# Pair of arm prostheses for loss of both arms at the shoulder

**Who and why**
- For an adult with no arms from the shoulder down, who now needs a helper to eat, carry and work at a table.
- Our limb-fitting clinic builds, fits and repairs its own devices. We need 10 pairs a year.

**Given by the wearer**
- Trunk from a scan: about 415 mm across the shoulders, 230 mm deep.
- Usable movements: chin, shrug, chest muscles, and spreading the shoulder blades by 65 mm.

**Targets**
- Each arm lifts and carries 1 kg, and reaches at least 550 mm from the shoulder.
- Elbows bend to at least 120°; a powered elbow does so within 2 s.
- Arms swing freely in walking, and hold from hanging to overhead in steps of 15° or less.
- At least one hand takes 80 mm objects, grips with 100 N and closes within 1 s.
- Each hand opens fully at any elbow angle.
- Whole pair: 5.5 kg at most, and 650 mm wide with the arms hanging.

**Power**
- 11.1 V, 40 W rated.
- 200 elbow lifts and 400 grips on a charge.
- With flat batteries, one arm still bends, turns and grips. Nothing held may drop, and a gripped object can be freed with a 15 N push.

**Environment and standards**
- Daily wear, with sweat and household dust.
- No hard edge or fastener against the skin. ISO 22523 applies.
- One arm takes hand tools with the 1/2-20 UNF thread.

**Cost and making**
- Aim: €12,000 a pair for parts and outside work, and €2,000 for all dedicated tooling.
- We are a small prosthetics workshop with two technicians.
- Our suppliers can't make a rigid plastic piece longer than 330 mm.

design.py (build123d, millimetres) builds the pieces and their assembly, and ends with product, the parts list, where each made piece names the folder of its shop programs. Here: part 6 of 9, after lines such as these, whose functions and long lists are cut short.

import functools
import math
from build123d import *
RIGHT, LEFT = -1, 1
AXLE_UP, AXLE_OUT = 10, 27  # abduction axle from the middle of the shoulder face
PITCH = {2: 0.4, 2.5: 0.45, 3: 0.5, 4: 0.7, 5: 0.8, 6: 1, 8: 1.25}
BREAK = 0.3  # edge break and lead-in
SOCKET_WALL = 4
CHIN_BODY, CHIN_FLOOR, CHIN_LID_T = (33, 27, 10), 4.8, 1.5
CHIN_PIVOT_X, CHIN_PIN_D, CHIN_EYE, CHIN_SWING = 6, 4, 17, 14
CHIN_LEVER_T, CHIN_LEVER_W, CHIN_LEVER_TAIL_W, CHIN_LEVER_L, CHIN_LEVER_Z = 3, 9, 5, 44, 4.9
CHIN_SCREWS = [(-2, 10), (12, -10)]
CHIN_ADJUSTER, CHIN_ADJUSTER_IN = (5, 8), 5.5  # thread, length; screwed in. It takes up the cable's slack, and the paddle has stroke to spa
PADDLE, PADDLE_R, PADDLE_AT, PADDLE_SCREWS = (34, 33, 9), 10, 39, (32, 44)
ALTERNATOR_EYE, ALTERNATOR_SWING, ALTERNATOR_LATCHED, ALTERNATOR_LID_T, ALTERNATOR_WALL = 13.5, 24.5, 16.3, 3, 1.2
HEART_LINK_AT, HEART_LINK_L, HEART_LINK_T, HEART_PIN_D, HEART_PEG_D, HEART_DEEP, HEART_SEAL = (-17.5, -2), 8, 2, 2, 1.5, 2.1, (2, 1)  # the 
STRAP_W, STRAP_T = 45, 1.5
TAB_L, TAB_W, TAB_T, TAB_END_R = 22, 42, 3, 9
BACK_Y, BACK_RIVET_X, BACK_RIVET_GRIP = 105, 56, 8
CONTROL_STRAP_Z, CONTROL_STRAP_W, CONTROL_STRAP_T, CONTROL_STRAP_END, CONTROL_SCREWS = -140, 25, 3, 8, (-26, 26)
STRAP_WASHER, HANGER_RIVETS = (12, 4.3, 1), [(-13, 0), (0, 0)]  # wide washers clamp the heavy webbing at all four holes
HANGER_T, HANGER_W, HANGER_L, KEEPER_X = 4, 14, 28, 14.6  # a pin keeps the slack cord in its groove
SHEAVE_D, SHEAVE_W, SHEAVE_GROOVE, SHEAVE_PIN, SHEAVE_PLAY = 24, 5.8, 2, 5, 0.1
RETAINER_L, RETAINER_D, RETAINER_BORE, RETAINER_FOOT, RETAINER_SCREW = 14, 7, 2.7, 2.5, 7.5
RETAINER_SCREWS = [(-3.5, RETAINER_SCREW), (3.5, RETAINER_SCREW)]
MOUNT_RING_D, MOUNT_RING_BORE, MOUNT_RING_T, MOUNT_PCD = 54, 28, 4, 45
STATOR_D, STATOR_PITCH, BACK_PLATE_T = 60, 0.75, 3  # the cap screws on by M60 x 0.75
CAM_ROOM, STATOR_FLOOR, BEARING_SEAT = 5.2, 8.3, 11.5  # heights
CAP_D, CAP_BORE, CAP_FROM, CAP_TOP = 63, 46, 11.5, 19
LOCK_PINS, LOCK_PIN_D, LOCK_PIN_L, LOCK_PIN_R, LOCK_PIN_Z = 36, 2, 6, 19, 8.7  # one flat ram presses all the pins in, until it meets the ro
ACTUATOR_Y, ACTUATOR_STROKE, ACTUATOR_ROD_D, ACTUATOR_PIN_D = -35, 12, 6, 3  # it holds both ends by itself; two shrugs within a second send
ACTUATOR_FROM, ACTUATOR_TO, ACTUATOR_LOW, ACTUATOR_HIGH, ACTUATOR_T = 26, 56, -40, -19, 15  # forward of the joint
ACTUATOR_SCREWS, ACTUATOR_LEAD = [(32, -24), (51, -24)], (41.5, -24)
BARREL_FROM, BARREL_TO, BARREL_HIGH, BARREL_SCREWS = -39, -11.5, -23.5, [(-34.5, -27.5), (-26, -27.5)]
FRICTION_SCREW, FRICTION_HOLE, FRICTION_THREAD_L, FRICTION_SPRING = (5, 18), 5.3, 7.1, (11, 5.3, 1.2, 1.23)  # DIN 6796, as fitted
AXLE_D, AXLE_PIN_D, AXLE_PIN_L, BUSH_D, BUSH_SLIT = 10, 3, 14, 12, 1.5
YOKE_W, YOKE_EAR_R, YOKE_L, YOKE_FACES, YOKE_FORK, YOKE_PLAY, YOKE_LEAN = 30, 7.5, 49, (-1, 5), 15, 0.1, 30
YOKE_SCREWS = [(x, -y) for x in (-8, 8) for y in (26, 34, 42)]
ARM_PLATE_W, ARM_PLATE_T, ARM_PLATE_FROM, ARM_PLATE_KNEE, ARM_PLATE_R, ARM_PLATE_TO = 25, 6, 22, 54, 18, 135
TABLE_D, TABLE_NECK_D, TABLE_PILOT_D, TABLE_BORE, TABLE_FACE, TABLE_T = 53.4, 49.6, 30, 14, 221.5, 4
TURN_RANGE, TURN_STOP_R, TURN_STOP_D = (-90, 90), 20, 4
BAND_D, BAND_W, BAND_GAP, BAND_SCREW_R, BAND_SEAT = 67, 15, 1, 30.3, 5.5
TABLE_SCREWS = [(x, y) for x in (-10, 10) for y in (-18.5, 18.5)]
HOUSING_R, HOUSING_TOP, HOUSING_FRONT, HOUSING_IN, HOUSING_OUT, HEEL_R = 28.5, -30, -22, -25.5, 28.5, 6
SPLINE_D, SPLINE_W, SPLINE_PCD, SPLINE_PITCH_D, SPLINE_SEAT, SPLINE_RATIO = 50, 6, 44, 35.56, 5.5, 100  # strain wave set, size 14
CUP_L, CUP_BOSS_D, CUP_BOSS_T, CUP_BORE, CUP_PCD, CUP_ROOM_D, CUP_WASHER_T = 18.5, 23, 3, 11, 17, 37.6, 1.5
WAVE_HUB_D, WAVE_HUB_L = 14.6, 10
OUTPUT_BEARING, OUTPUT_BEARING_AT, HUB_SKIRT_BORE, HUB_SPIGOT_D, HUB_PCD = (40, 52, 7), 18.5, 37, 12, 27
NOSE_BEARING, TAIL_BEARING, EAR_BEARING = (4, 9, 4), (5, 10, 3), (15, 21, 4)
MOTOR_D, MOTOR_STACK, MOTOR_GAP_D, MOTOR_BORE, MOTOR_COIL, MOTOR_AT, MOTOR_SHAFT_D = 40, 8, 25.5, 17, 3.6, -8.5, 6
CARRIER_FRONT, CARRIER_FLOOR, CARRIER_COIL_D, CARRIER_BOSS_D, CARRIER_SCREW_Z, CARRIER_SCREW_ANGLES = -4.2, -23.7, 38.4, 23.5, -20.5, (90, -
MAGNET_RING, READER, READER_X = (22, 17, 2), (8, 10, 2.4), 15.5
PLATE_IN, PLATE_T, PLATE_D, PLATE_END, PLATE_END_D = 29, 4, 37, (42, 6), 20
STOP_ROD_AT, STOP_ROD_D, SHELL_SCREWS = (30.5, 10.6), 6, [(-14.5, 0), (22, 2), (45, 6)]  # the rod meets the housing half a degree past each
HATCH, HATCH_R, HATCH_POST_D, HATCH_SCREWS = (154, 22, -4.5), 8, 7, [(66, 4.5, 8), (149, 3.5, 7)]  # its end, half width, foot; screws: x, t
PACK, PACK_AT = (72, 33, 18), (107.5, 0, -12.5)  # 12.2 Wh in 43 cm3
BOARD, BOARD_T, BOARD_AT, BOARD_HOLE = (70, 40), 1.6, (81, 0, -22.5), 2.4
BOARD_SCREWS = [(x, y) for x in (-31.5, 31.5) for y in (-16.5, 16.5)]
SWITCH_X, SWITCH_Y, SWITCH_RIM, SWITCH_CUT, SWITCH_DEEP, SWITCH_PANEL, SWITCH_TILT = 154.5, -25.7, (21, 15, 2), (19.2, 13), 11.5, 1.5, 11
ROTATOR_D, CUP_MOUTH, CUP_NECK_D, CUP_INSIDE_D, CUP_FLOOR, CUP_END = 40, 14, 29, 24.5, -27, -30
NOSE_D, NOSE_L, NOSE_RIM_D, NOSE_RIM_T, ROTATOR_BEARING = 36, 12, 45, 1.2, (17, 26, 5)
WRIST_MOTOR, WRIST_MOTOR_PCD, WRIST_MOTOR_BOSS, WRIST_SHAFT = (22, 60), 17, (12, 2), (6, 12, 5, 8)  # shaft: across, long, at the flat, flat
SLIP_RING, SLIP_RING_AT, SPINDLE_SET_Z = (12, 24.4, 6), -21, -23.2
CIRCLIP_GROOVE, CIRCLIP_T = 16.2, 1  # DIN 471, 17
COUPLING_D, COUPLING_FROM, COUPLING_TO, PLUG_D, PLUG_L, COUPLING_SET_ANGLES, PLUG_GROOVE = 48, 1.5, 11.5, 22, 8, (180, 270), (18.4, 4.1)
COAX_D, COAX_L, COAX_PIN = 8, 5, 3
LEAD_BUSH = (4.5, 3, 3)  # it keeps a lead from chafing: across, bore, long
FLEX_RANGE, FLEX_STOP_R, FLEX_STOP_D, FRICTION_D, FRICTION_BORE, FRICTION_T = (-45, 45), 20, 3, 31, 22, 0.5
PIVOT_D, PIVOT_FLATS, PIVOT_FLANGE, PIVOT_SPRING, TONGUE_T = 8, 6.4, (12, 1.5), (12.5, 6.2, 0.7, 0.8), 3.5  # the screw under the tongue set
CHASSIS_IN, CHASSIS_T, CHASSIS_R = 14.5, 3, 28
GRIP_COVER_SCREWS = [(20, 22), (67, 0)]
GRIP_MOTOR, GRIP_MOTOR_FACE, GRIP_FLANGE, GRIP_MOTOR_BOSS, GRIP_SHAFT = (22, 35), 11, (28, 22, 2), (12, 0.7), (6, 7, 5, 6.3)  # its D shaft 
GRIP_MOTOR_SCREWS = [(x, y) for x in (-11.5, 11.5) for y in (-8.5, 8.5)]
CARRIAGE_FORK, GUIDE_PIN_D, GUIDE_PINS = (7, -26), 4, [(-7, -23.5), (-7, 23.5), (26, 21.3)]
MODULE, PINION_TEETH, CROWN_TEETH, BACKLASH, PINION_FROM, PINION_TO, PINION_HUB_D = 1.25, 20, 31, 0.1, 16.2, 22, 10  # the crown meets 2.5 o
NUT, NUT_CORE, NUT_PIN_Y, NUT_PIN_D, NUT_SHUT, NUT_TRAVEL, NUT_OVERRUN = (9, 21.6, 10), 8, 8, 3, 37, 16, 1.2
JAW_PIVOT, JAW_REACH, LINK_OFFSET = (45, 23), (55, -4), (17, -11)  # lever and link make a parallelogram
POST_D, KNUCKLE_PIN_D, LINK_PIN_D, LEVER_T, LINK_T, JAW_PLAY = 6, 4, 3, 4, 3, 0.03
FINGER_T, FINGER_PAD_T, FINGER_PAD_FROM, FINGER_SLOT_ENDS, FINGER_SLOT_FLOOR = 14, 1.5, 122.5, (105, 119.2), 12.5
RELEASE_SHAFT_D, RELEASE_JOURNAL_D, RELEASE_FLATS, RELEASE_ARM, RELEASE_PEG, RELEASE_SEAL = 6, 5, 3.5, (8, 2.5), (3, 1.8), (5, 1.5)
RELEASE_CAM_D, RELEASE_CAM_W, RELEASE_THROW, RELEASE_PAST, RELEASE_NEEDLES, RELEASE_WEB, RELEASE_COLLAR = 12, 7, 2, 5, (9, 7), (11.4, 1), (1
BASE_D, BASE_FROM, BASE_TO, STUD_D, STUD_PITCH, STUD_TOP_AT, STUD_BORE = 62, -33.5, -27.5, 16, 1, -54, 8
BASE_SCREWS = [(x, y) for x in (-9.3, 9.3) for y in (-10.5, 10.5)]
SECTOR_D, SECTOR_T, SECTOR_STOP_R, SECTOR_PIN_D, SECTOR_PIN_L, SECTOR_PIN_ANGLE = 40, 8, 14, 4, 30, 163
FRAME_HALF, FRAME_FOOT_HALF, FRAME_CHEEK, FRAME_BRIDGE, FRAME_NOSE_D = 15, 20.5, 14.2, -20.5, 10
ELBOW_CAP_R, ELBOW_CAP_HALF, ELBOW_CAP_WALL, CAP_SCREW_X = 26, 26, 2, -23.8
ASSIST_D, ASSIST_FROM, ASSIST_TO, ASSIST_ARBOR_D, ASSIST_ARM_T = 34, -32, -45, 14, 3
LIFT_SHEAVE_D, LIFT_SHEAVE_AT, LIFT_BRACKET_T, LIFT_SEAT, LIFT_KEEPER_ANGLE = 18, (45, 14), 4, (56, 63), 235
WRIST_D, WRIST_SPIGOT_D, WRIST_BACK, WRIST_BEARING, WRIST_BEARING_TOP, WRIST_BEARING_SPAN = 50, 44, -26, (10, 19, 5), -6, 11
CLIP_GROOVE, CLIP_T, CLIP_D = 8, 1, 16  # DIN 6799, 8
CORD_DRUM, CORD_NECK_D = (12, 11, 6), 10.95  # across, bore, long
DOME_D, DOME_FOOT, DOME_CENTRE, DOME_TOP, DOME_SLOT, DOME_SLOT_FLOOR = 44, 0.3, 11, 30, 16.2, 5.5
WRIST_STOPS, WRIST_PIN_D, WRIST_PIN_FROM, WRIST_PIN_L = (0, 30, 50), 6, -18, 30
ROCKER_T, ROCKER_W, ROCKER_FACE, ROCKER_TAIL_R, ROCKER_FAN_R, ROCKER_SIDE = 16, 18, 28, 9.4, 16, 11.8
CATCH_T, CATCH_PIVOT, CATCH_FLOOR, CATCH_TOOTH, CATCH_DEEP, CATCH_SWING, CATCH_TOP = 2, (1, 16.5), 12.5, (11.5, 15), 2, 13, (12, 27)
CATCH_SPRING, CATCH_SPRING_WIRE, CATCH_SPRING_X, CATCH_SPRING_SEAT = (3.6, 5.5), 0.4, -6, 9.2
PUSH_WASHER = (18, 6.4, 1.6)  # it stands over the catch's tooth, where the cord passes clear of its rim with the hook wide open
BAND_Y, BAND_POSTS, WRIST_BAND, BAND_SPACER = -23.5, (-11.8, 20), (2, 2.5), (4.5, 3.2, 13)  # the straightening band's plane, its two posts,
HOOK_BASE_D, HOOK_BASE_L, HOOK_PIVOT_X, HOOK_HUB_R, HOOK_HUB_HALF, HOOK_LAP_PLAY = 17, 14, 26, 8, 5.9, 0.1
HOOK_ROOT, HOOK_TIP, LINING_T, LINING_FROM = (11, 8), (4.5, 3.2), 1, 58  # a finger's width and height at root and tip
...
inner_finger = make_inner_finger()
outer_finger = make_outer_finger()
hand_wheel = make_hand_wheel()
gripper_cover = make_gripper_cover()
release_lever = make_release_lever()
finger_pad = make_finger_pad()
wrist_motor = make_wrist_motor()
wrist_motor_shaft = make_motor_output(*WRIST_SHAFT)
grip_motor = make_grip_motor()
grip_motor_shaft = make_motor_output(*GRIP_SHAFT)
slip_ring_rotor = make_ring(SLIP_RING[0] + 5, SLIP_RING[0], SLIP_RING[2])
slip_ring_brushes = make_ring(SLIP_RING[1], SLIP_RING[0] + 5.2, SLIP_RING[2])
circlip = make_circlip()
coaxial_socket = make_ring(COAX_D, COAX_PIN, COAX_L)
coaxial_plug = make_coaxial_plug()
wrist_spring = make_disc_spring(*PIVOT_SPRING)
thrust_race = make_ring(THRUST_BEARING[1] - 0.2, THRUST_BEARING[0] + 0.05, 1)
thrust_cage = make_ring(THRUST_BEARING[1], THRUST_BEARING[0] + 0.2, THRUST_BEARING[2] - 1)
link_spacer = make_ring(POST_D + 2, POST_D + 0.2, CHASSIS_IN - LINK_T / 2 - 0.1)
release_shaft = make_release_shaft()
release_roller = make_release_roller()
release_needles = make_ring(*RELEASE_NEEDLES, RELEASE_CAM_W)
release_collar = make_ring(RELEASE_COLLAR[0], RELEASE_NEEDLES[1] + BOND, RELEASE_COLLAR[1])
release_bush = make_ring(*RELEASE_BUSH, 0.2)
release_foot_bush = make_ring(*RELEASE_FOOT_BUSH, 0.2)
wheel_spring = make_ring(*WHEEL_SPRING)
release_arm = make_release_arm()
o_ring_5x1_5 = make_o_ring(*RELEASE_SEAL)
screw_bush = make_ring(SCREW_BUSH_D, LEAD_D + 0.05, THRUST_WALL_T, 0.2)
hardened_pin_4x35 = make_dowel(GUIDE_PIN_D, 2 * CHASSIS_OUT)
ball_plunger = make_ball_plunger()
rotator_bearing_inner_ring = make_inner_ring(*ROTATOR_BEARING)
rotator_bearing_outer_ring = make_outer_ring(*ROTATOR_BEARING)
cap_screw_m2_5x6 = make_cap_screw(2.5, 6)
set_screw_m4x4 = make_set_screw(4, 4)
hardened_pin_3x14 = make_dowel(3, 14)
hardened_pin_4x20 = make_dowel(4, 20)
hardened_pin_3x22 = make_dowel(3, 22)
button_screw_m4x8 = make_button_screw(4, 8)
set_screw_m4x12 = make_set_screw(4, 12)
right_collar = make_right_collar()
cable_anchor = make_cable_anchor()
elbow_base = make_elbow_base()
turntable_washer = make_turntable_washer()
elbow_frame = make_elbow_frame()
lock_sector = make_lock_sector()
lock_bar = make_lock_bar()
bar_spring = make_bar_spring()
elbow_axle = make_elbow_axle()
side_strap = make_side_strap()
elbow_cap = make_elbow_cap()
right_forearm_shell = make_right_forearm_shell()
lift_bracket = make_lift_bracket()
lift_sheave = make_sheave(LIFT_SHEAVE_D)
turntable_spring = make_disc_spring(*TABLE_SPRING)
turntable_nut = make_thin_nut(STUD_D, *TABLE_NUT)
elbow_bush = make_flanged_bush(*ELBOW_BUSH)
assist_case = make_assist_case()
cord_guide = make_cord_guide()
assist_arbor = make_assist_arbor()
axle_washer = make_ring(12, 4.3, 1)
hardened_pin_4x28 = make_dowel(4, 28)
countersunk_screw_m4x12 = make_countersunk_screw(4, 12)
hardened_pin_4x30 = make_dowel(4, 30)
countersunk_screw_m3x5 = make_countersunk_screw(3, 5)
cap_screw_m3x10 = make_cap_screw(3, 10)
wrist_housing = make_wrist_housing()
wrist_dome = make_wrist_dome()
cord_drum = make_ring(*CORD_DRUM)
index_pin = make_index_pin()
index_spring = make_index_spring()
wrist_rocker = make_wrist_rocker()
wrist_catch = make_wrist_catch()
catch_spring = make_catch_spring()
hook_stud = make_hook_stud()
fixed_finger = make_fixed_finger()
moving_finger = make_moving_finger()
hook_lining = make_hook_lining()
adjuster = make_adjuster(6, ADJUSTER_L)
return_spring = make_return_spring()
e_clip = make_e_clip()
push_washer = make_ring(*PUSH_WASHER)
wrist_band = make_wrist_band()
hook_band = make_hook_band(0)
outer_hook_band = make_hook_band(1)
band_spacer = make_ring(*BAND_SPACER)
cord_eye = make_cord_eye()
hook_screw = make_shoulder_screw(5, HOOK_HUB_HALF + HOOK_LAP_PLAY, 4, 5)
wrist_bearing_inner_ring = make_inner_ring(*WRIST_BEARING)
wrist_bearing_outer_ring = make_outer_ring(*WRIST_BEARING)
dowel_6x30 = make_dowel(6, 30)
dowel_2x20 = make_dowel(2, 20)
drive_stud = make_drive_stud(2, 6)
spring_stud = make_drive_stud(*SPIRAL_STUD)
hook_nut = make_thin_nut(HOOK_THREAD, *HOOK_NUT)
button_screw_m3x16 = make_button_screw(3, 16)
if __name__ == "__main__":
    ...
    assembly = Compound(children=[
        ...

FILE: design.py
        *[RETAINER[0] * Pos(x, y, 0) * insert_m3x4 for x, y in RETAINER_SCREWS],  # Insert M3x4
        RETAINER[0] * cable_retainer,  # Cable retainer-1
        *[RETAINER[0] * Pos(x, y, RETAINER_FOOT) * button_screw_m3x6 for x, y in RETAINER_SCREWS],  # Button screw M3x6
        *[RETAINER[1] * Pos(x, y, 0) * insert_m3x4 for x, y in RETAINER_SCREWS],  # Insert M3x4
        RETAINER[1] * cable_retainer,  # Cable retainer-2
        *[RETAINER[1] * Pos(x, y, RETAINER_FOOT) * button_screw_m3x6 for x, y in RETAINER_SCREWS],  # Button screw M3x6
        *[RETAINER[2] * Pos(x, y, 0) * insert_m3x4 for x, y in RETAINER_SCREWS],  # Insert M3x4
        RETAINER[2] * cable_retainer,  # Cable retainer-3
        *[RETAINER[2] * Pos(x, y, RETAINER_FOOT) * button_screw_m3x6 for x, y in RETAINER_SCREWS],  # Button screw M3x6
        # Chin controls
        CHIN[0] * alternator_body,  # Alternator body-1
        CHIN[0] * Pos(CHIN_PIVOT_X, 0, 0) * dowel_4x12,  # Dowel 4x12-1
        CHIN_LEVER[0] * alternator_lever,  # Alternator lever-1
        HEART_LINK * Pos(0, 0, -0.7) * o_ring_2x1,  # O-ring 2x1-1
        HEART_LINK * alternator_link,  # Alternator link-1
        HEART_LINK * Pos(0, 0, HEART_LINK_T) * UPSIDE_DOWN * dowel_2x5,  # Dowel 2x5-1
        HEART_LINK * Pos(HEART_LINK_L, 0, 0) * dowel_1_5x4,  # Dowel 1.5x4-1
        CHIN_LEVER[0] * Pos(PADDLE_AT, 0, CHIN_LEVER_T) * chin_paddle,  # Chin paddle-1
        *[CHIN_LEVER[0] * Pos(x, 0, 0) * UPSIDE_DOWN * tapping_screw_2_9x9_5 for x in PADDLE_SCREWS],  # Tapping screw 2.9x9.5
        CHIN_LEVER[0] * Pos(0, 0, CHIN_LEVER_T) * chin_spacer,  # Chin spacer-1
        CHIN[0] * placed(chin_cable_face(ALTERNATOR_EYE).offset(-CHIN_ADJUSTER_IN)) * chin_adjuster,  # Chin adjuster-1
        CHIN[0] * Pos(0, 0, CHIN_BODY[2]) * alternator_lid,  # Alternator lid-1
        *[CHIN[0] * Pos(x, y, CHIN_BODY[2] + ALTERNATOR_LID_T) * tapping_screw_2_9x19 for x, y in CHIN_SCREWS],  # Tapping screw 2.9x19
        CHIN[1] * chin_body,  # Chin body-1
        CHIN[1] * Pos(CHIN_PIVOT_X, 0, 0) * dowel_4x10,  # Dowel 4x10-1
        CHIN_LEVER[1] * chin_lever,  # Chin lever-1
        CHIN_LEVER[1] * Pos(PADDLE_AT, 0, CHIN_LEVER_T) * chin_paddle,  # Chin paddle-2
        *[CHIN_LEVER[1] * Pos(x, 0, 0) * UPSIDE_DOWN * tapping_screw_2_9x9_5 for x in PADDLE_SCREWS],  # Tapping screw 2.9x9.5
        CHIN_LEVER[1] * Pos(0, 0, CHIN_LEVER_T) * chin_spacer,  # Chin spacer-2
        CHIN[1] * placed(chin_cable_face(CHIN_EYE).offset(-CHIN_ADJUSTER_IN)) * chin_adjuster,  # Chin adjuster-2
        CHIN[1] * Pos(0, 0, CHIN_BODY[2]) * chin_lid,  # Chin lid-1
        *[CHIN[1] * Pos(x, y, CHIN_BODY[2] + CHIN_LID_T) * tapping_screw_2_9x19 for x, y in CHIN_SCREWS],  # Tapping screw 2.9x19
        # Right shoulder
        SHOULDER[RIGHT] * shoulder_stator,  # Shoulder stator-1
        SHOULDER[RIGHT] * Pos(*STOP_PIN_AT[RIGHT], BACK_PLATE_T) * hardened_pin_3x8,  # Hardened pin 3x8-1
        *[at * lock_plunger for at in PLUNGER[RIGHT]],  # Lock plunger
        ROTOR[RIGHT] * shoulder_rotor,  # Shoulder rotor-1
        *[ROTOR[RIGHT] * Pos(x, y, LOCK_PIN_Z) * lock_pin for x, y in LOCK_PIN_SPOTS],  # Lock pin
        ROTOR[RIGHT] * Pos(0, 0, BEARING_SEAT) * shoulder_bearing_inner_ring,  # Shoulder bearing inner ring-1
        SHOULDER[RIGHT] * Pos(0, 0, BEARING_SEAT) * shoulder_bearing_outer_ring,  # Shoulder bearing outer ring-1
        ROTOR[RIGHT] * Pos(0, AXLE_UP, AXLE_OUT) * TO_X * friction_bush,  # Friction bush-1
        SHOULDER[RIGHT] * shoulder_cap,  # Shoulder cap-1
        CAM_RING[RIGHT] * cam_ring,  # Cam ring-1
        ACTUATOR[RIGHT] * lock_actuator_case,  # Lock actuator case-1
        ACTUATOR[RIGHT] * lock_actuator_rod,  # Lock actuator rod-1
        PULLER[RIGHT] * lock_puller,  # Lock puller-1
        PULLER[RIGHT] * Pos(BARREL_FLOOR, 0, 0) * TO_X * puller_spring,  # Puller spring-1
        ACTUATOR[RIGHT] * spring_barrel,  # Spring barrel-1
        SHOULDER[RIGHT] * Pos(-RIGHT * ACTUATOR_STROKE / 2, ACTUATOR_Y, CAM_Z + 0.1) * dowel_3x10,  # Dowel 3x10-1
        SHOULDER[RIGHT] * Pos(0, 0, BACK_PLATE_T / 2) * FORWARD[RIGHT] * back_plate,  # Back plate-1
        *[SHOULDER[RIGHT] * Pos(-RIGHT * x, y, BACK_PLATE_T + ACTUATOR_T) * cap_screw_m3x18 for x, y in ACTUATOR_SCREWS + BARREL_SCREWS],  # Cap screw M3x18
        SHOULDER[RIGHT] * Pos(0, 0, -SOCKET_WALL) * UPSIDE_DOWN * mounting_ring,  # Mounting ring-1
        *[SHOULDER[RIGHT] * Pos(x, y, -SOCKET_WALL - MOUNT_RING_T) * UPSIDE_DOWN * countersunk_screw_m4x16 for x, y in MOUNT_SCREWS],  # Countersunk screw M4x16
        YOKE[RIGHT] * shoulder_yoke,  # Shoulder yoke-1
        YOKE[RIGHT] * arm_plate,  # Arm plate-1
        *[YOKE[RIGHT] * Pos(x, y, YOKE_FACES[0] - ARM_PLATE_T) * UPSIDE_DOWN * button_screw_m3x10 for x, y in YOKE_SCREWS],  # Button screw M3x10
        ARM[RIGHT] * right_arm_shell,  # Right arm shell-1
        *[ARM[RIGHT] * ARM_RETAINER * Pos(x, y, 0) * insert_m3x4 for x, y in RETAINER_SCREWS],  # Insert M3x4
        ARM[RIGHT] * ARM_RETAINER * cable_retainer,  # Cable retainer-4
        *[ARM[RIGHT] * ARM_RETAINER * Pos(x, y, RETAINER_FOOT) * button_screw_m3x6 for x, y in RETAINER_SCREWS],  # Button screw M3x6
        YOKE[RIGHT] * shoulder_axle,  # Shoulder axle-1
        *[YOKE[RIGHT] * Pos(x, y, -AXLE_PIN_L / 2) * hardened_pin_3x14 for x, y in AXLE_PINS],  # Hardened pin 3x14
        FRICTION_SEAT[RIGHT] * UPSIDE_DOWN * friction_spring,  # Friction spring-1
        FRICTION_SEAT[RIGHT] * friction_spring,  # Friction spring-2
        FRICTION_SEAT[RIGHT] * Pos(0, 0, FRICTION_SPRING[3]) * cap_screw_m5x18,  # Cap screw M5x18-1
        # Left shoulder
        SHOULDER[LEFT] * shoulder_stator,  # Shoulder stator-2
        SHOULDER[LEFT] * Pos(*STOP_PIN_AT[LEFT], BACK_PLATE_T) * hardened_pin_3x8,  # Hardened pin 3x8-2
        *[at * lock_plunger for at in PLUNGER[LEFT]],  # Lock plunger
        ROTOR[LEFT] * shoulder_rotor,  # Shoulder rotor-2
        *[ROTOR[LEFT] * Pos(x, y, LOCK_PIN_Z) * lock_pin for x, y in LOCK_PIN_SPOTS],  # Lock pin
        ROTOR[LEFT] * Pos(0, 0, BEARING_SEAT) * shoulder_bearing_inner_ring,  # Shoulder bearing inner ring-2
        SHOULDER[LEFT] * Pos(0, 0, BEARING_SEAT) * shoulder_bearing_outer_ring,  # Shoulder bearing outer ring-2
        ROTOR[LEFT] * Pos(0, AXLE_UP, AXLE_OUT) * TO_X * friction_bush,  # Friction bush-2
        SHOULDER[LEFT] * shoulder_cap,  # Shoulder cap-2
        CAM_RING[LEFT] * cam_ring,  # Cam ring-2
        ACTUATOR[LEFT] * lock_actuator_case,  # Lock actuator case-2
        ACTUATOR[LEFT] * lock_actuator_rod,  # Lock actuator rod-2
        PULLER[LEFT] * lock_puller,  # Lock puller-2
        PULLER[LEFT] * Pos(BARREL_FLOOR, 0, 0) * TO_X * puller_spring,  # Puller spring-2
        ACTUATOR[LEFT] * spring_barrel,  # Spring barrel-2
        SHOULDER[LEFT] * Pos(-LEFT * ACTUATOR_STROKE / 2, ACTUATOR_Y, CAM_Z + 0.1) * dowel_3x10,  # Dowel 3x10-2
        SHOULDER[LEFT] * Pos(0, 0, BACK_PLATE_T / 2) * FORWARD[LEFT] * back_plate,  # Back plate-2
        *[SHOULDER[LEFT] * Pos(-LEFT * x, y, BACK_PLATE_T + ACTUATOR_T) * cap_screw_m3x18 for x, y in ACTUATOR_SCREWS + BARREL_SCREWS],  # Cap screw M3x18
        SHOULDER[LEFT] * Pos(0, 0, -SOCKET_WALL) * UPSIDE_DOWN * mounting_ring,  # Mounting ring-2
        *[SHOULDER[LEFT] * Pos(x, y, -SOCKET_WALL - MOUNT_RING_T) * UPSIDE_DOWN * countersunk_screw_m4x16 for x, y in MOUNT_SCREWS],  # Countersunk screw M4x16
        YOKE[LEFT] * shoulder_yoke,  # Shoulder yoke-2
        YOKE[LEFT] * arm_plate,  # Arm plate-2
        *[YOKE[LEFT] * Pos(x, y, YOKE_FACES[0] - ARM_PLATE_T) * UPSIDE_DOWN * button_screw_m3x10 for x, y in YOKE_SCREWS],  # Button screw M3x10
        ARM[LEFT] * left_arm_shell,  # Left arm shell-1
        YOKE[LEFT] * shoulder_axle,  # Shoulder axle-2
        *[YOKE[LEFT] * Pos(x, y, -AXLE_PIN_L / 2) * hardened_pin_3x14 for x, y in AXLE_PINS],  # Hardened pin 3x14
        FRICTION_SEAT[LEFT] * UPSIDE_DOWN * friction_spring,  # Friction spring-3
        FRICTION_SEAT[LEFT] * friction_spring,  # Friction spring-4
        FRICTION_SEAT[LEFT] * Pos(0, 0, FRICTION_SPRING[3]) * cap_screw_m5x18,  # Cap screw M5x18-2
        # Straps and harness
        CHEST * cross_strap_frame() * cross_strap,  # Cross strap-1
        TAB[LEFT] * strap_tab,  # Strap tab-1
        TAB[LEFT] * Pos(TAB_L, 0, LOOP_UP) * strap_loop,  # Strap loop-1
        TAB[LEFT] * Pos(0, 0, TAB_T) * rivet_4x10,  # Rivet 4x10-1
        TAB[RIGHT] * strap_tab,  # Strap tab-2
        TAB[RIGHT] * Pos(TAB_L, 0, LOOP_UP) * strap_loop,  # Strap loop-2
        TAB[RIGHT] * Pos(0, 0, TAB_T) * rivet_4x12,  # Rivet 4x12-1
        CHEST * chest_strap,  # Chest strap-1
        WAIST * waist_strap,  # Waist strap-1
        *[WAIST * Pos(s * BACK_RIVET_X, 0, STRAP_T) * rivet_4x8 for s in SIDES],  # Rivet 4x8
        HARNESS * control_strap,  # Control strap-1
        HANGER * pulley_hanger,  # Pulley hanger-1
        HANGER * Pos(KEEPER_X, 0, 0) * dowel_2x10,  # Dowel 2x10-1
        *[HANGER * Pos(x, y, -CONTROL_STRAP_T - STRAP_WASHER[2]) * strap_washer for x, y in HANGER_RIVETS],  # Strap washer
        *[HANGER * Pos(x, y, HANGER_T) * rivet_4x8 for x, y in HANGER_RIVETS],  # Rivet 4x8
        SHEAVE * Pos(0, 0, SHEAVE_PLAY) * pulley_sheave,  # Pulley sheave-1
        SHEAVE * pulley_screw,  # Pulley screw-1
        *[stud * Pos(0, 0, CONTROL_STRAP_T) * strap_washer for stud in HARNESS_STUDS],  # Strap washer
        CHEST * strap_rivet() * Pos(0, 0, STRAP_T) * strap_washer,  # Strap washer-5
        CHEST * strap_rivet() * Pos(0, 0, STRAP_T + STRAP_WASHER[2]) * rivet_4x8,  # Rivet 4x8-5
        *[stud * Pos(0, 0, CONTROL_STRAP_T + STRAP_WASHER[2]) * button_screw_m4x8 for stud in HARNESS_STUDS],  # Button screw M4x8
        # Powered elbow
        DRIVE[LEFT] * elbow_housing,  # Elbow housing-1
        OUTPUT[LEFT] * output_hub,  # Output hub-1
        *[OUTPUT[LEFT] * Pos(x, y, CUP_FACE - CUP_BOSS_T + BREAK) * hardened_pin_3x6 for x, y in CUP_PINS],  # Hardened pin 3x6
        DRIVE[LEFT] * Pos(0, 0, CUP_FACE - NOSE_BEARING[2]) * nose_bearing_inner_ring,  # Nose bearing inner ring-1
        OUTPUT[LEFT] * Pos(0, 0, CUP_FACE - NOSE_BEARING[2]) * nose_bearing_outer_ring,  # Nose bearing outer ring-1
        OUTPUT[LEFT] * Pos(0, 0, CUP_FACE) * nose_spring,  # Nose spring-1
        OUTPUT[LEFT] * Pos(0, 0, OUTPUT_BEARING_AT) * output_bearing_inner_ring,  # Output bearing inner ring-1
        DRIVE[LEFT] * Pos(0, 0, OUTPUT_BEARING_AT) * output_bearing_outer_ring,  # Output bearing outer ring-1
        OUTPUT[LEFT] * flexspline,  # Flexspline-1
        OUTPUT[LEFT] * Pos(0, 0, CUP_FACE - CUP_BOSS_T - CUP_WASHER_T) * cup_washer,  # Cup washer-1
        *[OUTPUT[LEFT] * Pos(x, y, CUP_FACE - CUP_BOSS_T - CUP_WASHER_T) * UPSIDE_DOWN * cap_screw_m3x8 for x, y in CUP_SCREWS],  # Cap screw M3x8
        DRIVE[LEFT] * circular_spline,  # Circular spline-1
        *[DRIVE[LEFT] * Pos(x, y, SPLINE_SEAT - SPLINE_W) * UPSIDE_DOWN * cap_screw_m3x12 for x, y in SPLINE_SCREWS],  # Cap screw M3x12
        DRIVE[LEFT] * motor_shaft,  # Motor shaft-1
        DRIVE[LEFT] * wave_generator,  # Wave generator-1
        *[at * set_screw_m3x4 for at in WAVE_SET_SCREWS],  # Set screw M3x4
        DRIVE[LEFT] * rotor_sleeve,  # Rotor sleeve-1
        DRIVE[LEFT] * motor_rotor,  # Motor rotor-1
        *[DRIVE[LEFT] * Pos(x, y, SLEEVE_FOOT - 3) * dowel_2x8 for x, y in CLUTCH_PINS],  # Dowel 2x8
        DRIVE[LEFT] * motor_carrier,  # Motor carrier-1
        DRIVE[LEFT] * Pos(0, 0, TAIL_BEARING_AT) * tail_bearing_inner_ring,  # Tail bearing inner ring-1
        DRIVE[LEFT] * Pos(0, 0, TAIL_BEARING_AT) * tail_bearing_outer_ring,  # Tail bearing outer ring-1
        DRIVE[LEFT] * Pos(0, 0, CARRIER_FLOOR) * clutch_hub,  # Clutch hub-1
        DRIVE[LEFT] * Pos(0, 0, CARRIER_FLOOR) * clutch_ring,  # Clutch ring-1
        DRIVE[LEFT] * motor_stator,  # Motor stator-1
        DRIVE[LEFT] * Pos(0, 0, HOUSING_IN - MAGNET_RING[2]) * magnet_ring,  # Magnet ring-1
        *[at * countersunk_screw_m3x8 for at in CARRIER_SCREWS],  # Countersunk screw M3x8
        OUTPUT[LEFT] * Pos(0, 0, -PLATE_IN - PLATE_T) * bearing_plate,  # Bearing plate-1
        DRIVE[LEFT] * Pos(0, 0, -PLATE_IN - PLATE_T) * ear_bearing_inner_ring,  # Ear bearing inner ring-1
        OUTPUT[LEFT] * Pos(0, 0, -PLATE_IN - PLATE_T) * ear_bearing_outer_ring,  # Ear bearing outer ring-1
        OUTPUT[LEFT] * Pos(READER_X, 0, -PLATE_IN) * angle_sensor,  # Angle sensor-1
        OUTPUT[LEFT] * Pos(*STOP_ROD_AT, 0) * stop_rod,  # Stop rod-1
        OUTPUT[LEFT] * Pos(*STOP_ROD_AT, -PLATE_IN - PLATE_T) * UPSIDE_DOWN * countersunk_screw_m3x10,  # Countersunk screw M3x10-1
        OUTPUT[LEFT] * Pos(0, 0, PLATE_IN) * drive_plate,  # Drive plate-1
        *[OUTPUT[LEFT] * Pos(x, y, PLATE_IN + PLATE_T) * countersunk_screw_m3x8 for x, y in HUB_SCREWS],  # Countersunk screw M3x8
        OUTPUT[LEFT] * Pos(*STOP_ROD_AT, PLATE_IN + PLATE_T) * countersunk_screw_m3x10,  # Countersunk screw M3x10-2
        TURNTABLE[LEFT] * TO_X * elbow_flange,  # Elbow flange-1
        *[TURNTABLE[LEFT] * TO_X * Pos(x, y, TABLE_FACE) * UPSIDE_DOWN * countersunk_screw_m4x14 for x, y in TABLE_SCREWS],  # Countersunk screw M4x14
        TURNTABLE[LEFT] * TO_X * Pos(0, 0, TABLE_FACE - 4) * UPSIDE_DOWN * cable_bush,  # Cable bush-1
        TURNTABLE[LEFT] * TO_X * Pos(TURN_STOP_R, 0, TABLE_FACE - 3.5) * hardened_pin_4x10,  # Hardened pin 4x10-1
        # Left forearm
        FORE[LEFT] * left_forearm_shell,  # Left forearm shell-1
        *[at * countersunk_screw_m3x6 for at in EAR_SCREWS],  # Countersunk screw M3x6
        SWITCH * switch_case,  # Switch case-1
        SWITCH * Pos(0, 0, SWITCH_RIM[2] / 2) * Rot(0, SWITCH_TILT, 0) * switch_rocker,  # Switch rocker-1
        FORE[LEFT] * placed(CLEAT_FACE) * cable_tie,  # Cable tie-1
        CHARGE_SOCKETS[1] * charging_socket,  # Charging socket-2
        *[FORE[LEFT] * Pos(x, 0, z) * insert_m3x4 for x, z, _ in HATCH_SCREWS],  # Insert M3x4
        CONTROLLER * controller_board,  # Controller board-1
        *[CONTROLLER * Pos(x, y, BOARD_T) * tapping_screw_2_2x6_5 for x, y in BOARD_SCREWS],  # Tapping screw 2.2x6.5
        FORE[LEFT] * battery_case,  # Battery case-1
        FORE[LEFT] * Pos(*PACK_AT) * battery_pack,  # Battery pack-1
        *[FORE[LEFT] * Pos(x, 0, z) * button_screw_m3x8 for x, _, z in HATCH_SCREWS],  # Button screw M3x8
        ARM[LEFT] * TO_X * left_collar,  # Left collar-1
        *[at * clamp_band for at in BANDS],  # Clamp band
        *[at * cap_screw_m3x12 for at in [band * Pos(BAND_SCREW_R, BAND_SEAT, 0) * TO_Y for band in BANDS]],  # Cap screw M3x12
        # Wrist rotator
        ROTATOR[LEFT] * rotator_cup,  # Rotator cup-1
        ROTATOR[LEFT] * Pos(0, 0, CUP_END) * wrist_motor,  # Wrist motor-1
        COUPLING[LEFT] * Pos(0, 0, CUP_END) * wrist_motor_shaft,  # Wrist motor shaft-1
        *[ROTATOR[LEFT] * Pos(x, y, CUP_FLOOR) * cap_screw_m2_5x6 for x, y in WRIST_MOTOR_SCREWS],  # Cap screw M2.5x6
        ROTATOR[LEFT] * rotator_nose,  # Rotator nose-1
        COUPLING[LEFT] * Pos(0, 0, ROTATOR_BEARING_AT[1]) * rotator_bearing_inner_ring,  # Rotator bearing inner ring-1
        ROTATOR[LEFT] * Pos(0, 0, ROTATOR_BEARING_AT[1]) * rotator_bearing_outer_ring,  # Rotator bearing outer ring-1
        COUPLING[LEFT] * Pos(0, 0, ROTATOR_BEARING_AT[0]) * rotator_bearing_inner_ring,  # Rotator bearing inner ring-2
        ROTATOR[LEFT] * Pos(0, 0, ROTATOR_BEARING_AT[0]) * rotator_bearing_outer_ring,  # Rotator bearing outer ring-2
        COUPLING[LEFT] * wrist_spindle,  # Wrist spindle-1
        COUPLING[LEFT] * Pos(0, 0, -NOSE_L - CIRCLIP_T) * circlip,  # Circlip-1
        COUPLING[LEFT] * Pos(0, 0, SLIP_RING_AT) * slip_ring_rotor,  # Slip ring rotor-1
        ROTATOR[LEFT] * Pos(0, 0, SLIP_RING_AT) * slip_ring_brushes,  # Slip ring brushes-1
        COUPLING[LEFT] * Pos(0, 0, PLUG_FLOOR - COAX_L) * coaxial_socket,  # Coaxial socket-1
        *[COUPLING[LEFT] * Pos(x, y, COUPLING_TO) * ball_plunger for x, y in RATCHET_SPOTS],  # Ball plunger
        COUPLING[LEFT] * placed(radial_face(WRIST_SHAFT[2] - WRIST_SHAFT[0] / 2 + 4, 0, SPINDLE_SET_Z)) * set_screw_m4x4,  # Set screw M4x4-1
        *[at * countersunk_screw_m3x8 for at in WRIST_SCREWS],  # Countersunk screw M3x8
        # Work gripper
        GRIPPER * Pos(0, 0, -CHASSIS_OUT) * bottom_plate,  # Bottom plate-1
        SHOE * pivot_nut,  # Pivot nut-1
        GRIPPER * drive_carriage,  # Drive carriage-1
        *[GRIPPER * Pos(x, y, -CHASSIS_OUT) * hardened_pin_4x35 for x, y in GUIDE_PINS],  # Hardened pin 4x35
        LEAD * Pos(0, 0, GRIP_MOTOR_FACE) * grip_motor,  # Grip motor-1
        LEAD * Pos(0, 0, GRIP_MOTOR_FACE) * Rot(0, 0, 90) * grip_motor_shaft,  # Grip motor shaft-1
        *[LEAD * Pos(x, y, GRIP_MOTOR_FACE - GRIP_FLANGE[2]) * UPSIDE_DOWN * cap_screw_m2_5x6 for x, y in GRIP_MOTOR_SCREWS],  # Cap screw M2.5x6
        LEAD * Pos(0, 0, MOTOR_WALL_TO) * thrust_washer,  # Thrust washer-1
        LEAD * lead_screw,  # Lead screw-1
        LEAD * Pos(0, 0, PINION_TO) * thrust_race,  # Thrust race-1
        LEAD * Pos(0, 0, PINION_TO + 1) * thrust_cage,  # Thrust cage-1

        LEAD * Pos(0, 0, THRUST_FROM) * screw_bush,  # Screw bush-1
        GRIPPER * Pos(NUT_SHUT, 0, 0) * lead_nut,  # Lead nut-1
        JAW[1] * jaw_shell,  # Jaw shell-1
        JAW[1] * Pos(*JAW_PIVOT, 0) * jaw_lever,  # Jaw lever-1
        GRIPPER * outer_finger,  # Outer finger-1
        GRIPPER * Pos(0, 1 * (FINGER_PAD_T / 2 + 0.05), 0) * Rot(90, 0, 0) * finger_pad,  # Finger pad-1
        JAW[1] * Pos(*LINK_PIVOT, 0) * jaw_link,  # Jaw link-1
        JAW[1] * Pos(*LINK_KNUCKLE, -FINGER_T / 2) * hardened_pin_3x14,  # Hardened pin 3x14-5
        JAW[1] * Pos(*KNUCKLE, -10) * hardened_pin_4x20,  # Hardened pin 4x20-1
        *[GRIPPER * Pos(LINK_PIVOT[0], 1 * LINK_PIVOT[1], z) * link_spacer for z in (-CHASSIS_IN, LINK_T / 2 + 0.1)],  # Link spacer
        JAW[-1] * jaw_shell,  # Jaw shell-2
        JAW[-1] * Pos(*JAW_PIVOT, 0) * jaw_lever,  # Jaw lever-2
        GRIPPER * inner_finger,  # Inner finger-1
        GRIPPER * Pos(0, -1 * (FINGER_PAD_T / 2 + 0.05), 0) * Rot(90, 0, 0) * finger_pad,  # Finger pad-2
        JAW[-1] * Pos(*LINK_PIVOT, 0) * jaw_link,  # Jaw link-2
        JAW[-1] * Pos(*LINK_KNUCKLE, -FINGER_T / 2) * hardened_pin_3x14,  # Hardened pin 3x14-6
        JAW[-1] * Pos(*KNUCKLE, -10) * hardened_pin_4x20,  # Hardened pin 4x20-2
        *[GRIPPER * Pos(LINK_PIVOT[0], -1 * LINK_PIVOT[1], z) * link_spacer for z in (-CHASSIS_IN, LINK_T / 2 + 0.1)],  # Link spacer
        *[GRIPPER * Pos(x, y, 0) * gripper_post for x, y in POSTS],  # Gripper post
        *[GRIPPER * Pos(x, y, -CHASSIS_OUT) * UPSIDE_DOWN * countersunk_screw_m3x8 for x, y in POSTS],  # Countersunk screw M3x8
        *[GRIPPER * Pos(NUT_SHUT, s * NUT_PIN_Y, -NUT[2] / 2) * hardened_pin_3x22 for s in SIDES],  # Hardened pin 3x22
        GRIPPER * Pos(0, 0, CHASSIS_IN) * top_plate,  # Top plate-1
        RELEASE * Pos(0, 0, RELEASE_SEAL_Z + RELEASE_SEAL[1] / 2) * o_ring_5x1_5,  # O-ring 5x1.5-1
        RELEASE * release_shaft,  # Release shaft-1
        ROLLER * Pos(0, 0, -RELEASE_CAM_W / 2) * release_needles,  # Release needles-1
        ROLLER * Pos(0, 0, -RELEASE_CAM_W / 2) * release_roller,  # Release roller-1
        ROLLER * Pos(0, 0, -RELEASE_CHEEK - RELEASE_COLLAR[1]) * release_collar,  # Release collar-1
        RELEASE * Pos(0, 0, CHASSIS_IN) * release_bush,  # Release bush-1
        RELEASE * Pos(0, 0, -CHASSIS_OUT) * release_foot_bush,  # Release foot bush-1
        *[GRIPPER * Pos(x, y, CHASSIS_OUT) * countersunk_screw_m3x8 for x, y in POSTS],  # Countersunk screw M3x8
        WHEEL * Pos(0, 0, CHASSIS_OUT) * wheel_spring,  # Wheel spring-1
        WHEEL * hand_wheel,  # Hand wheel-1
        GRIPPER * gripper_cover,  # Gripper cover-1
        *[GRIPPER * Pos(x, y, GRIP_COVER_SEAT) * button_screw_m3x6 for x, y in GRIP_COVER_SCREWS],  # Button screw M3x6
        GRIPPER * Pos(0, 0, RELEASE_Z) * release_arm,  # Release arm-1
        GRIPPER * Pos(0, 0, RELEASE_Z) * release_lever,  # Release lever-1
        SHOE * wrist_shoe,  # Wrist shoe-1
        COUPLING[LEFT] * Pos(0, 0, PLUG_FLOOR) * coaxial_plug,  # Coaxial plug-1
        SHOE * Pos(-SHOE_R - LEAD_BUSH[2], 0, 0) * TO_X * lead_bush,  # Lead bush-1
        SHOE * Pos(-FLEX_STOP_R, 0, TONGUE_TOP - 5) * hardened_pin_3x8,  # Hardened pin 3x8-3
        SHOE * Pos(0, 0, TONGUE_TOP) * wrist_friction_disc,  # Wrist friction disc-1
        SHOE * Pos(0, 0, TONGUE_TOP - TONGUE_T) * UPSIDE_DOWN * wrist_spring,  # Wrist spring-1
        SHOE * Pos(0, 0, TONGUE_TOP - TONGUE_T - PIVOT_SPRING[3]) * UPSIDE_DOWN * button_screw_m4x8,  # Button screw M4x8-3
        *[at * set_screw_m4x12 for at in COUPLING_SCREWS],  # Set screw M4x12
        # Locking elbow
        DRIVE[RIGHT] * elbow_frame,  # Elbow frame-1
        *[at * elbow_bush for at in BUSHES],  # Elbow bush
        OUTPUT[RIGHT] * lock_sector,  # Lock sector-1
        DRIVE[RIGHT] * Pos(SECTOR_STOP_R, 0, -14) * hardened_pin_4x28,  # Hardened pin 4x28-1
        DRIVE[RIGHT] * Rot(90, 0, 0) * lock_bar,  # Lock bar-1
        TABLE * Pos(0, 0, BAR_SPRING_SEAT) * bar_spring,  # Bar spring-1
        TABLE * elbow_base,  # Elbow base-1
        *[TABLE * Pos(x, y, BASE_FROM) * UPSIDE_DOWN * countersunk_screw_m4x12 for x, y in BASE_SCREWS],  # Countersunk screw M4x12
        TABLE * Pos(TURN_STOP_R, 0, BASE_TO - 10) * hardened_pin_4x10,  # Hardened pin 4x10-2
        TABLE * Pos(0, 0, COLLAR_FOOT) * turntable_washer,  # Turntable washer-1
        COLLAR * right_collar,  # Right collar-1
        TABLE * Pos(0, 0, COLLAR_FLOOR) * UPSIDE_DOWN * turntable_spring,  # Turntable spring-1
        TABLE * Pos(0, 0, NUT_SEAT) * UPSIDE_DOWN * turntable_nut,  # Turntable nut-1
        TABLE * cable_anchor,  # Cable anchor-1
        DRIVE[RIGHT] * elbow_cap,  # Elbow cap-1
        DRIVE[RIGHT] * Pos(CAP_SCREW_X, FRAME_FOOT_HALF + 2.1, 0) * TO_Y * cap_screw_m3x8,  # Cap screw M3x8-7
        OUTPUT[RIGHT] * elbow_axle,  # Elbow axle-1
        CROSS_PIN * hardened_pin_4x30,  # Hardened pin 4x30-1
        *[at * side_strap for at in SIDE_STRAPS],  # Side strap
        # Right forearm
        FORE[RIGHT] * right_forearm_shell,  # Right forearm shell-1
        *[at * countersunk_screw_m3x5 for at in [FORE[RIGHT] * placed(face) for face in STRAP_SCREW_FACES]],  # Countersunk screw M3x5
        LIFT * lift_bracket,  # Lift bracket-1
        LIFT * Pos(*LIFT_KEEPER, 0) * dowel_2x10,  # Dowel 2x10-2
        LIFT_SHEAVE * Pos(0, 0, SHEAVE_PLAY) * lift_sheave,  # Lift sheave-1
        LIFT_SHEAVE * pulley_screw,  # Pulley screw-2
        *[LIFT * Pos(x, y, LIFT_BRACKET_T) * button_screw_m3x10 for x, y in LIFT_SCREWS],  # Button screw M3x10
        DRIVE[RIGHT] * assist_case,  # Assist case-1
        DRIVE[RIGHT] * cord_guide,  # Cord guide-1
        OUTPUT[RIGHT] * assist_arbor,  # Assist arbor-1
        DRIVE[RIGHT] * Pos(ANCHOR_X, 0, ASSIST_FROM - ASSIST_ARM_T) * UPSIDE_DOWN * cap_screw_m3x10,  # Cap screw M3x10-1
        *[at * axle_washer for at in AXLE_ENDS],  # Axle washer
        *[at * button_screw_m4x8 for at in [end * Pos(0, 0, 1) for end in AXLE_ENDS]],  # Button screw M4x8
        *[FOREARM_RETAINER * Pos(x, y, 0) * insert_m3x4 for x, y in RETAINER_SCREWS],  # Insert M3x4
        FOREARM_RETAINER * cable_retainer,  # Cable retainer-5
        *[FOREARM_RETAINER * Pos(x, y, RETAINER_FOOT) * button_screw_m3x6 for x, y in RETAINER_SCREWS],  # Button screw M3x6
        *[at * countersunk_screw_m3x6 for at in [COLLAR * placed(face) for face in COLLAR_SCREW_FACES]],  # Countersunk screw M3x6
        # Right wrist
        DOME * wrist_housing,  # Wrist housing-1
        DOME * Pos(0, 0, WRIST_BEARING_AT[0]) * wrist_bearing_inner_ring,  # Wrist bearing inner ring-1
        DOME * Pos(0, 0, WRIST_BEARING_AT[0]) * wrist_bearing_outer_ring,  # Wrist bearing outer ring-1
        DOME * Pos(0, 0, WRIST_BEARING_AT[1]) * wrist_bearing_inner_ring,  # Wrist bearing inner ring-2
        DOME * Pos(0, 0, WRIST_BEARING_AT[1]) * wrist_bearing_outer_ring,  # Wrist bearing outer ring-2
        DOME * Pos(*ROTATION_STOP_AT, -6.7) * dowel_2x8,  # Dowel 2x8-3
        DOME * Pos(0, 0, SPIRAL_FOOT) * return_spring,  # Return spring-1
        DOME * Pos(*SPIRAL_EYE, SPIRAL_KEPT) * UPSIDE_DOWN * spring_stud,  # Spring stud-1
        DOME * wrist_dome,  # Wrist dome-1
        DOME * Pos(0, 0, (WRIST_BEARING_TOP + DOME_FOOT - CORD_DRUM[2]) / 2) * cord_drum,  # Cord drum-1
        DOME * Pos(0, 0, WRIST_BEARING_AT[1] - CLIP_T) * e_clip,  # E-clip-1
        DOME * Pos(0, 0, SPIRAL_KEPT - CLIP_T) * e_clip,  # E-clip-2
        DOME * Pos(*INDEX_AT, 0) * index_pin,  # Index pin-1
        DOME * Pos(*INDEX_AT, INDEX_SEAT) * index_spring,  # Index spring-1
        DOME * Pos(*INDEX_AT, INDEX_SEAT) * UPSIDE_DOWN * adjuster,  # Adjuster-1
        ROCKER * wrist_rocker,  # Wrist rocker-1
        ROCKER * Pos(0, 0, WRIST_PIN_FROM) * dowel_6x30,  # Dowel 6x30-1
        ROCKER * Pos(CATCH_SPRING_X, 0, CATCH_SPRING_SEAT) * catch_spring,  # Catch spring-1
        CATCH * wrist_catch,  # Wrist catch-1
        ROCKER * Pos(CATCH_TOP[0] - PUSH_WASHER[2] / 2, 0, CATCH_TOP[1] - 3 + PUSH_WASHER[0] / 2) * TO_X * push_washer,  # Push washer-1
        CATCH * Pos(*CATCH_PIVOT, -10) * dowel_2x20,  # Dowel 2x20-1
        DOME * placed(BAND_POST_FACE.offset(3.3)) * drive_stud,  # Drive stud-1
        ROCKER * placed(ROCKER_POST_FACE) * band_spacer,  # Band spacer-1
        ROCKER * placed(ROCKER_POST_FACE.offset(BAND_SPACER[2])) * button_screw_m3x16,  # Button screw M3x16-1
        EYE * cord_eye,  # Cord eye-1
        ROCKER * Pos(0, BAND_Y, 0) * Rot(90, 0, 0) * wrist_band,  # Wrist band-1
        *[at * countersunk_screw_m3x8 for at in [FORE[RIGHT] * face for face in wrist_unit_screws()]],  # Countersunk screw M3x8
        # Split hook
        HOOK * fixed_finger,  # Fixed finger-1
        ROCKER * Pos(ROCKER_FACE, 0, 0) * TO_X * hook_stud,  # Hook stud-1
        ROCKER * Pos(ROCKER_FACE, 0, 0) * TO_X * hook_nut,  # Hook nut-1
        HOOK * Pos(0, 0, -LINING_T) * hook_lining,  # Hook lining-1
        HOOK * moving_finger,  # Moving finger-1
        HOOK * hook_lining,  # Hook lining-2
        HOOK * Pos(HOOK_PIVOT_X, -HOOK_LAP_PLAY / 2, 0) * TO_Y * hook_screw,  # Hook screw-1
        HOOK * Pos(HOOK_BANDS_X[0], 0, 0) * hook_band,  # Hook band-1
        HOOK * Pos(HOOK_BANDS_X[1], 0, 0) * hook_band,  # Hook band-2
        HOOK * Pos(HOOK_BANDS_X[0], 0, 0) * outer_hook_band,  # Outer hook band-1
        HOOK * Pos(HOOK_BANDS_X[1], 0, 0) * outer_hook_band,  # Outer hook band-2
    ])

    product = {
        "name": "Bilateral powered arm prostheses",
        "yearly": 10,
        "pieces": {
            "Right socket": {"folder": "right_socket", "material": "PA12", "finish": "#b98f5e plastic"},
            "Left socket": {"folder": "left_socket", "material": "PA12", "finish": "#b98f5e plastic"},
            "Right rib band": {"folder": "right_rib_band", "material": "PA12", "finish": "#b98f5e plastic"},
            "Left rib band": {"folder": "left_rib_band", "material": "PA12", "finish": "#b98f5e plastic"},
            "Right liner": {"folder": "right_liner", "material": "PA12", "finish": "#f0eee8 plastic"},
            "Right edging": {"bought": "soft polyurethane U edging for 2 mm sheet, 50 Shore A, skin grade, from the roll", "material": "TPU", "finish": "#f0eee8 rubber", "grams": 15, "flexible": True},
            "Left liner": {"folder": "left_liner", "material": "PA12", "finish": "#f0eee8 plastic"},
            "Left edging": {"bought": "soft polyurethane U edging for 2 mm sheet, 50 Shore A, skin grade, from the roll", "material": "TPU", "finish": "#f0eee8 rubber", "grams": 20, "flexible": True},
            "Right cushion": {"bought": "self-adhesive gel pad for prosthetic sockets 100 x 56 x 5, with relief hole", "material": "silicone", "finish": "#f0eee8 rubber", "grams": 28, "flexible": True},
            "Left cushion": {"bought": "self-adhesive gel pad for prosthetic sockets 100 x 56 x 5, with relief hole", "material": "silicone", "finish": "#f0eee8 rubber", "grams": 28, "flexible": True},
            "Electrode cover": {"folder": "electrode_cover", "material": "PA12", "finish": "#b98f5e plastic"},
            "Lock board": {"folder": "lock_board", "material": "FR4", "finish": "green"},
            "Left lock cover": {"folder": "left_lock_cover", "material": "PA12", "finish": "#f0eee8 plastic"},
            "Right lock cover": {"folder": "right_lock_cover", "material": "PA12", "finish": "#f0eee8 plastic"},
            "Cell cover": {"folder": "cell_cover", "material": "PA12", "finish": "#f0eee8 plastic"},
            "Lead guard": {"folder": "lead_guard", "material": "PA12", "finish": "#f0eee8 plastic"},
            "Chin body": {"folder": "chin_body", "material": "aluminium 6061-T6", "finish": "aluminium"},
            "Chin lid": {"folder": "chin_lid", "material": "stainless steel 304", "finish": "stainless steel"},
            "Chin lever": {"folder": "chin_lever", "material": "stainless steel 304", "finish": "stainless steel"},
            "Chin paddle": {"folder": "chin_paddle", "material": "PA12", "finish": "#6a625a plastic"},
            "Alternator body": {"folder": "alternator_body", "material": "aluminium 6061-T6", "finish": "aluminium"},
            "Alternator lid": {"folder": "alternator_lid", "material": "aluminium 7075-T6", "finish": "aluminium"},
            "Alternator lever": {"folder": "alternator_lever", "material": "stainless steel 304", "finish": "stainless steel"},
            "Alternator link": {"folder": "alternator_link", "material": "stainless steel 304", "finish": "stainless steel"},
            "O-ring 2x1": {"bought": "O-ring 2 x 1, NBR 70", "material": "rubber NBR", "finish": "black rubber", "grams": 0.01},
            "Dowel 1.5x4": {"bought": "ISO2338 1.5x4"},
            "Dowel 2x5": {"bought": "ISO2338 2x5"},
            "Dowel 4x12": {"bought": "ISO2338 4x12"},
            "Chest strap": {"folder": "chest_strap", "material": "fabric", "finish": "#d9d6cf fabric"},
            "Cross strap": {"folder": "cross_strap", "material": "fabric", "finish": "#f4f2ec fabric"},
            "Waist strap": {"folder": "waist_strap", "material": "fabric", "finish": "#d9d6cf fabric"},
            "Control strap": {"folder": "control_strap", "material": "fabric", "finish": "#f4f2ec fabric"},
            "Strap tab": {"folder": "strap_tab", "material": "PA12", "finish": "#f0eee8 plastic"},
            "Strap loop": {"folder": "strap_loop", "material": "stainless steel 304", "finish": "stainless steel"},
            "Pulley hanger": {"folder": "pulley_hanger", "material": "aluminium 6061-T6", "finish": "aluminium"},
            "Pulley sheave": {"folder": "pulley_sheave", "material": "acetal (POM)", "finish": "#f0eee8 plastic"},
            "Cable retainer": {"folder": "cable_retainer", "material": "aluminium 6061-T6", "finish": "aluminium"},
            "Electrode": {"bought": "myoelectric electrode with amplifier and 60 Hz high-pass filter, 3.3 V, 27 x 18 x 7", "material": "ABS", "finish": "#e0c8b0 plastic", "grams": 5},
            "Force pad": {"bought": "force-sensing resistor 18 mm with rubber dome", "material": "PET", "finish": "black plastic", "grams": 0.6},
            "Lock cell": {"bought": "lithium polymer battery 7.4 V 0.12 Ah with protection circuit, thermistor and keyed plug", "material": "lithium cell", "finish": "silver", "grams": 7},
            "Charging socket": {"bought": "magnetic charging socket 8 mm, three poles, 2 A, with blocking diode", "material": "PBT", "finish": "black plastic", "grams": 1.2},
            "Lead junction": {"bought": "potted lead junction with six keyed sockets", "material": "PBT", "finish": "black plastic", "grams": 1.5},
            "Insert M4x4": {"bought": "INSERT M4x4"},
            "Insert M3x4": {"bought": "INSERT M3x4"},
            "Chin spacer": {"bought": "spacer sleeve 8 x 4.2 x 2, nylon", "material": "PA6", "finish": "white plastic", "grams": 0.1},
            "Chin adjuster": {"bought": "Bowden cable adjuster M5 x 8, with nylon patch", "material": "brass", "finish": "nickel", "grams": 2, "threads": [thread(True, CHIN_ADJUSTER[0], PITCH[CHIN_ADJUSTER[0]], (0, 0, 0), (0, 0, CHIN_ADJUSTER[1]))]},
            "Cell pad": {"bought": "self-adhesive foam pad 24 x 18 x 2", "material": "foam", "finish": "black foam", "grams": 0.1},
            "Pulley screw": {"bought": "shoulder screw 5 x 6, M4, stainless", "material": "stainless steel", "finish": "stainless steel", "grams": 2.5, "threads": [thread(True, 4, PITCH[4], (0, 0, 0), (0, 0, -HANGER_T))]},
            "Rivet 4x7": {"bought": "RIVET 4x7"},
            "Rivet 4x8": {"bought": "RIVET 4x8"},
            "Button screw M4x6": {"bought": "ISO7380 M4x6"},
            "Tapping screw 2.2x13": {"bought": "TAPPING 2.2x13"},
            "Button screw M3x6": {"bought": "ISO7380 M3x6"},
            "Dowel 4x10": {"bought": "ISO2338 4x10"},
            "Tapping screw 2.9x9.5": {"bought": "TAPPING 2.9x9.5"},
            "Tapping screw 2.9x19": {"bought": "TAPPING 2.9x19"},
            "Mounting ring": {"folder": "mounting_ring", "material": "aluminium 6061-T6", "finish": "aluminium"},
            "Back plate": {"folder": "back_plate", "material": "aluminium 6061-T6", "finish": "black anodised aluminium"},
            "Shoulder stator": {"folder": "shoulder_stator", "material": "aluminium 7075-T6", "finish": "black anodised aluminium", "threads": [thread(True, STATOR_D, STATOR_PITCH, (0, 0, STATOR_TOP - 0.5), (0, 0, CAP_FROM - 1))]},
            "Shoulder cap": {"folder": "shoulder_cap", "material": "aluminium 7075-T6", "finish": "aluminium", "threads": [thread(False, STATOR_D, STATOR_PITCH, (0, 0, CAP_FROM), (0, 0, BEARING_TOP - 1.6))]},
            "Shoulder rotor": {"folder": "shoulder_rotor", "material": "aluminium 7075-T6", "finish": "dark grey anodised aluminium"},
            "Lock plunger": {"folder": "lock_plunger", "material": "stainless steel 420", "finish": "steel"},
            "Cam ring": {"folder": "cam_ring", "material": "stainless steel 304", "finish": "stainless steel"},
            "Lock puller": {"folder": "lock_puller", "material": "stainless steel 303", "finish": "stainless steel"},
            "Puller spring": {"folder": "puller_spring", "material": "spring steel", "finish": "steel"},
            "Spring barrel": {"folder": "spring_barrel", "material": "PA12", "finish": "black plastic"},
            "Friction bush": {"folder": "friction_bush", "material": "phosphor bronze", "finish": "bronze"},
            "Shoulder yoke": {"folder": "shoulder_yoke", "material": "aluminium 7075-T6", "finish": "aluminium"},
            "Shoulder axle": {"folder": "shoulder_axle", "material": "alloy steel 42CrMo4", "finish": "blackened steel"},
            "Arm plate": {"folder": "arm_plate", "material": "aluminium 6061-T6", "finish": "aluminium"},
            "Right arm shell": {"folder": "right_arm_shell", "material": "PA12", "finish": "#b98f5e plastic"},
            "Left arm shell": {"folder": "left_arm_shell", "material": "PA12", "finish": "#b98f5e plastic"},
            "Lock actuator case": {"bought": "micro linear actuator 6 to 12 V, 0.25 A, 50 N, 9 mm/s, stroke 12, self-locking, with position potentiometer", "material": "PA6-GF30", "finish": "grey plastic", "grams": 17},
            "Lock actuator rod": {"bought": "micro linear actuator 6 to 12 V, 0.25 A, 50 N, 9 mm/s, stroke 12, self-locking, with position potentiometer", "material": "aluminium", "finish": "aluminium", "grams": 3},
            "Lock pin": {"bought": "hardened dowel pin ISO 8734 2 m6 x 6, stainless", "material": "stainless steel 420", "finish": "ground steel", "grams": 0.15},
            "Shoulder bearing inner ring": {"bought": "thin section bearing 45 x 55 x 6, four-point, sealed", "material": "bearing steel", "finish": "ground steel", "grams": 8.8},
            "Shoulder bearing outer ring": {"bought": "thin section bearing 45 x 55 x 6, four-point, sealed", "material": "bearing steel", "finish": "ground steel", "grams": 16.2},
            "Hardened pin 3x8": {"bought": "hardened dowel pin 3 m6 x 8, steel, ISO 8734", "material": "hardened steel, 60 HRC", "finish": "ground steel", "grams": 0.44},
            "Hardened pin 3x6": {"bought": "hardened dowel pin 3 m6 x 6, steel, ISO 8734", "material": "hardened steel, 60 HRC", "finish": "ground steel", "grams": 0.33},
            "Dowel 2x8": {"bought": "ISO2338 2x8"},
            "Dowel 3x10": {"bought": "ISO2338 3x10"},
            "Cap screw M3x18": {"bought": "ISO4762 M3x18"},
            "Countersunk screw M4x16": {"bought": "ISO10642 M4x16"},
            "Button screw M3x10": {"bought": "ISO7380 M3x10"},
            "Cap screw M5x18": {"bought": "ISO4762 M5x18"},
            "Friction spring": {"bought": "conical spring washer DIN 6796 5, 11 x 5.3 x 1.2, 1.55 high when free, flat at 7.2 kN", "material": "spring steel", "finish": "blackened steel", "grams": 0.7},
            "Rivet 4x10": {"bought": "RIVET 4x10"},
            "Rivet 4x12": {"bought": "RIVET 4x12"},
            "Dowel 2x10": {"bought": "ISO2338 2x10"},
            "Strap washer": {"bought": "large or penny washer ISO7093 M4, 12 x 1, stainless", "material": "stainless steel 304", "finish": "stainless steel", "grams": 0.8},
            "Left collar": {"folder": "left_collar", "material": "aluminium 6061-T6", "finish": "grey anodised aluminium"},
            "Elbow flange": {"folder": "elbow_flange", "material": "aluminium 6061-T6", "finish": "black anodised aluminium"},
            "Clamp band": {"folder": "clamp_band", "material": "aluminium 6061-T6", "finish": "aluminium"},
            "Elbow housing": {"folder": "elbow_housing", "material": "aluminium 6061-T6", "finish": "#c9a179 paint"},
            "Output hub": {"folder": "output_hub", "material": "aluminium 7075-T6", "finish": "aluminium"},
            "Cup washer": {"folder": "cup_washer", "material": "stainless steel 304", "finish": "stainless steel"},
            "Motor shaft": {"folder": "motor_shaft", "material": "stainless steel 303", "finish": "stainless steel"},
            "Rotor sleeve": {"folder": "rotor_sleeve", "material": "aluminium 6061-T6", "finish": "aluminium"},
            "Motor carrier": {"folder": "motor_carrier", "material": "aluminium 6061-T6", "finish": "aluminium"},
            "Drive plate": {"folder": "drive_plate", "material": "aluminium 7075-T6", "finish": "aluminium"},
            "Bearing plate": {"folder": "bearing_plate", "material": "aluminium 7075-T6", "finish": "aluminium"},
            "Stop rod": {"folder": "stop_rod", "material": "stainless steel 303", "finish": "stainless steel"},
            "Left forearm shell": {"folder": "left_forearm_shell", "material": "PA12", "finish": "#d2a582 plastic"},
            "Battery case": {"folder": "battery_case", "material": "PA12", "finish": "#d2a582 plastic"},
            "Controller board": {"folder": "controller_board", "material": "FR4", "finish": "green"},
            "Circular spline": {"bought": "strain wave reducer size 14, ratio 100, 7.8 N m, cup set with 6 mm bore", "material": "cast iron", "finish": "grey steel", "grams": 45},
            "Flexspline": {"bought": "strain wave reducer size 14, ratio 100, 7.8 N m, cup set with 6 mm bore", "material": "alloy steel", "finish": "bright steel", "grams": 18},
            "Wave generator": {"bought": "strain wave reducer size 14, ratio 100, 7.8 N m, cup set with 6 mm bore", "material": "bearing steel", "finish": "bright steel", "grams": 27, "threads": [thread(False, 3, PITCH[3], (*polar(MOTOR_SHAFT_D / 2, a), WAVE_SET_Z), (*polar(WAVE_HUB_D / 2, a), WAVE_SET_Z)) for a in WAVE_SET_ANGLES]},
            "Motor stator": {"bought": "frameless brushless motor kit, stator 40 x 8, 0.1 N m, with Hall sensor board", "material": "laminated silicon steel and copper", "finish": "copper", "grams": 61},
            "Motor rotor": {"bought": "frameless brushless motor kit, stator 40 x 8, 0.1 N m, with Hall sensor board", "material": "steel ring with neodymium magnets", "finish": "nickel", "grams": 22.4},
            "Clutch ring": {"bought": "no-back roller clutch 6 x 20 x 5, D bore and anchor lug, both ways, holds 0.8 N m", "material": "bearing steel", "finish": "ground steel", "grams": 4.4},
            "Clutch hub": {"bought": "no-back roller clutch 6 x 20 x 5, D bore and anchor lug, both ways, holds 0.8 N m", "material": "bearing steel", "finish": "ground steel", "grams": 5},
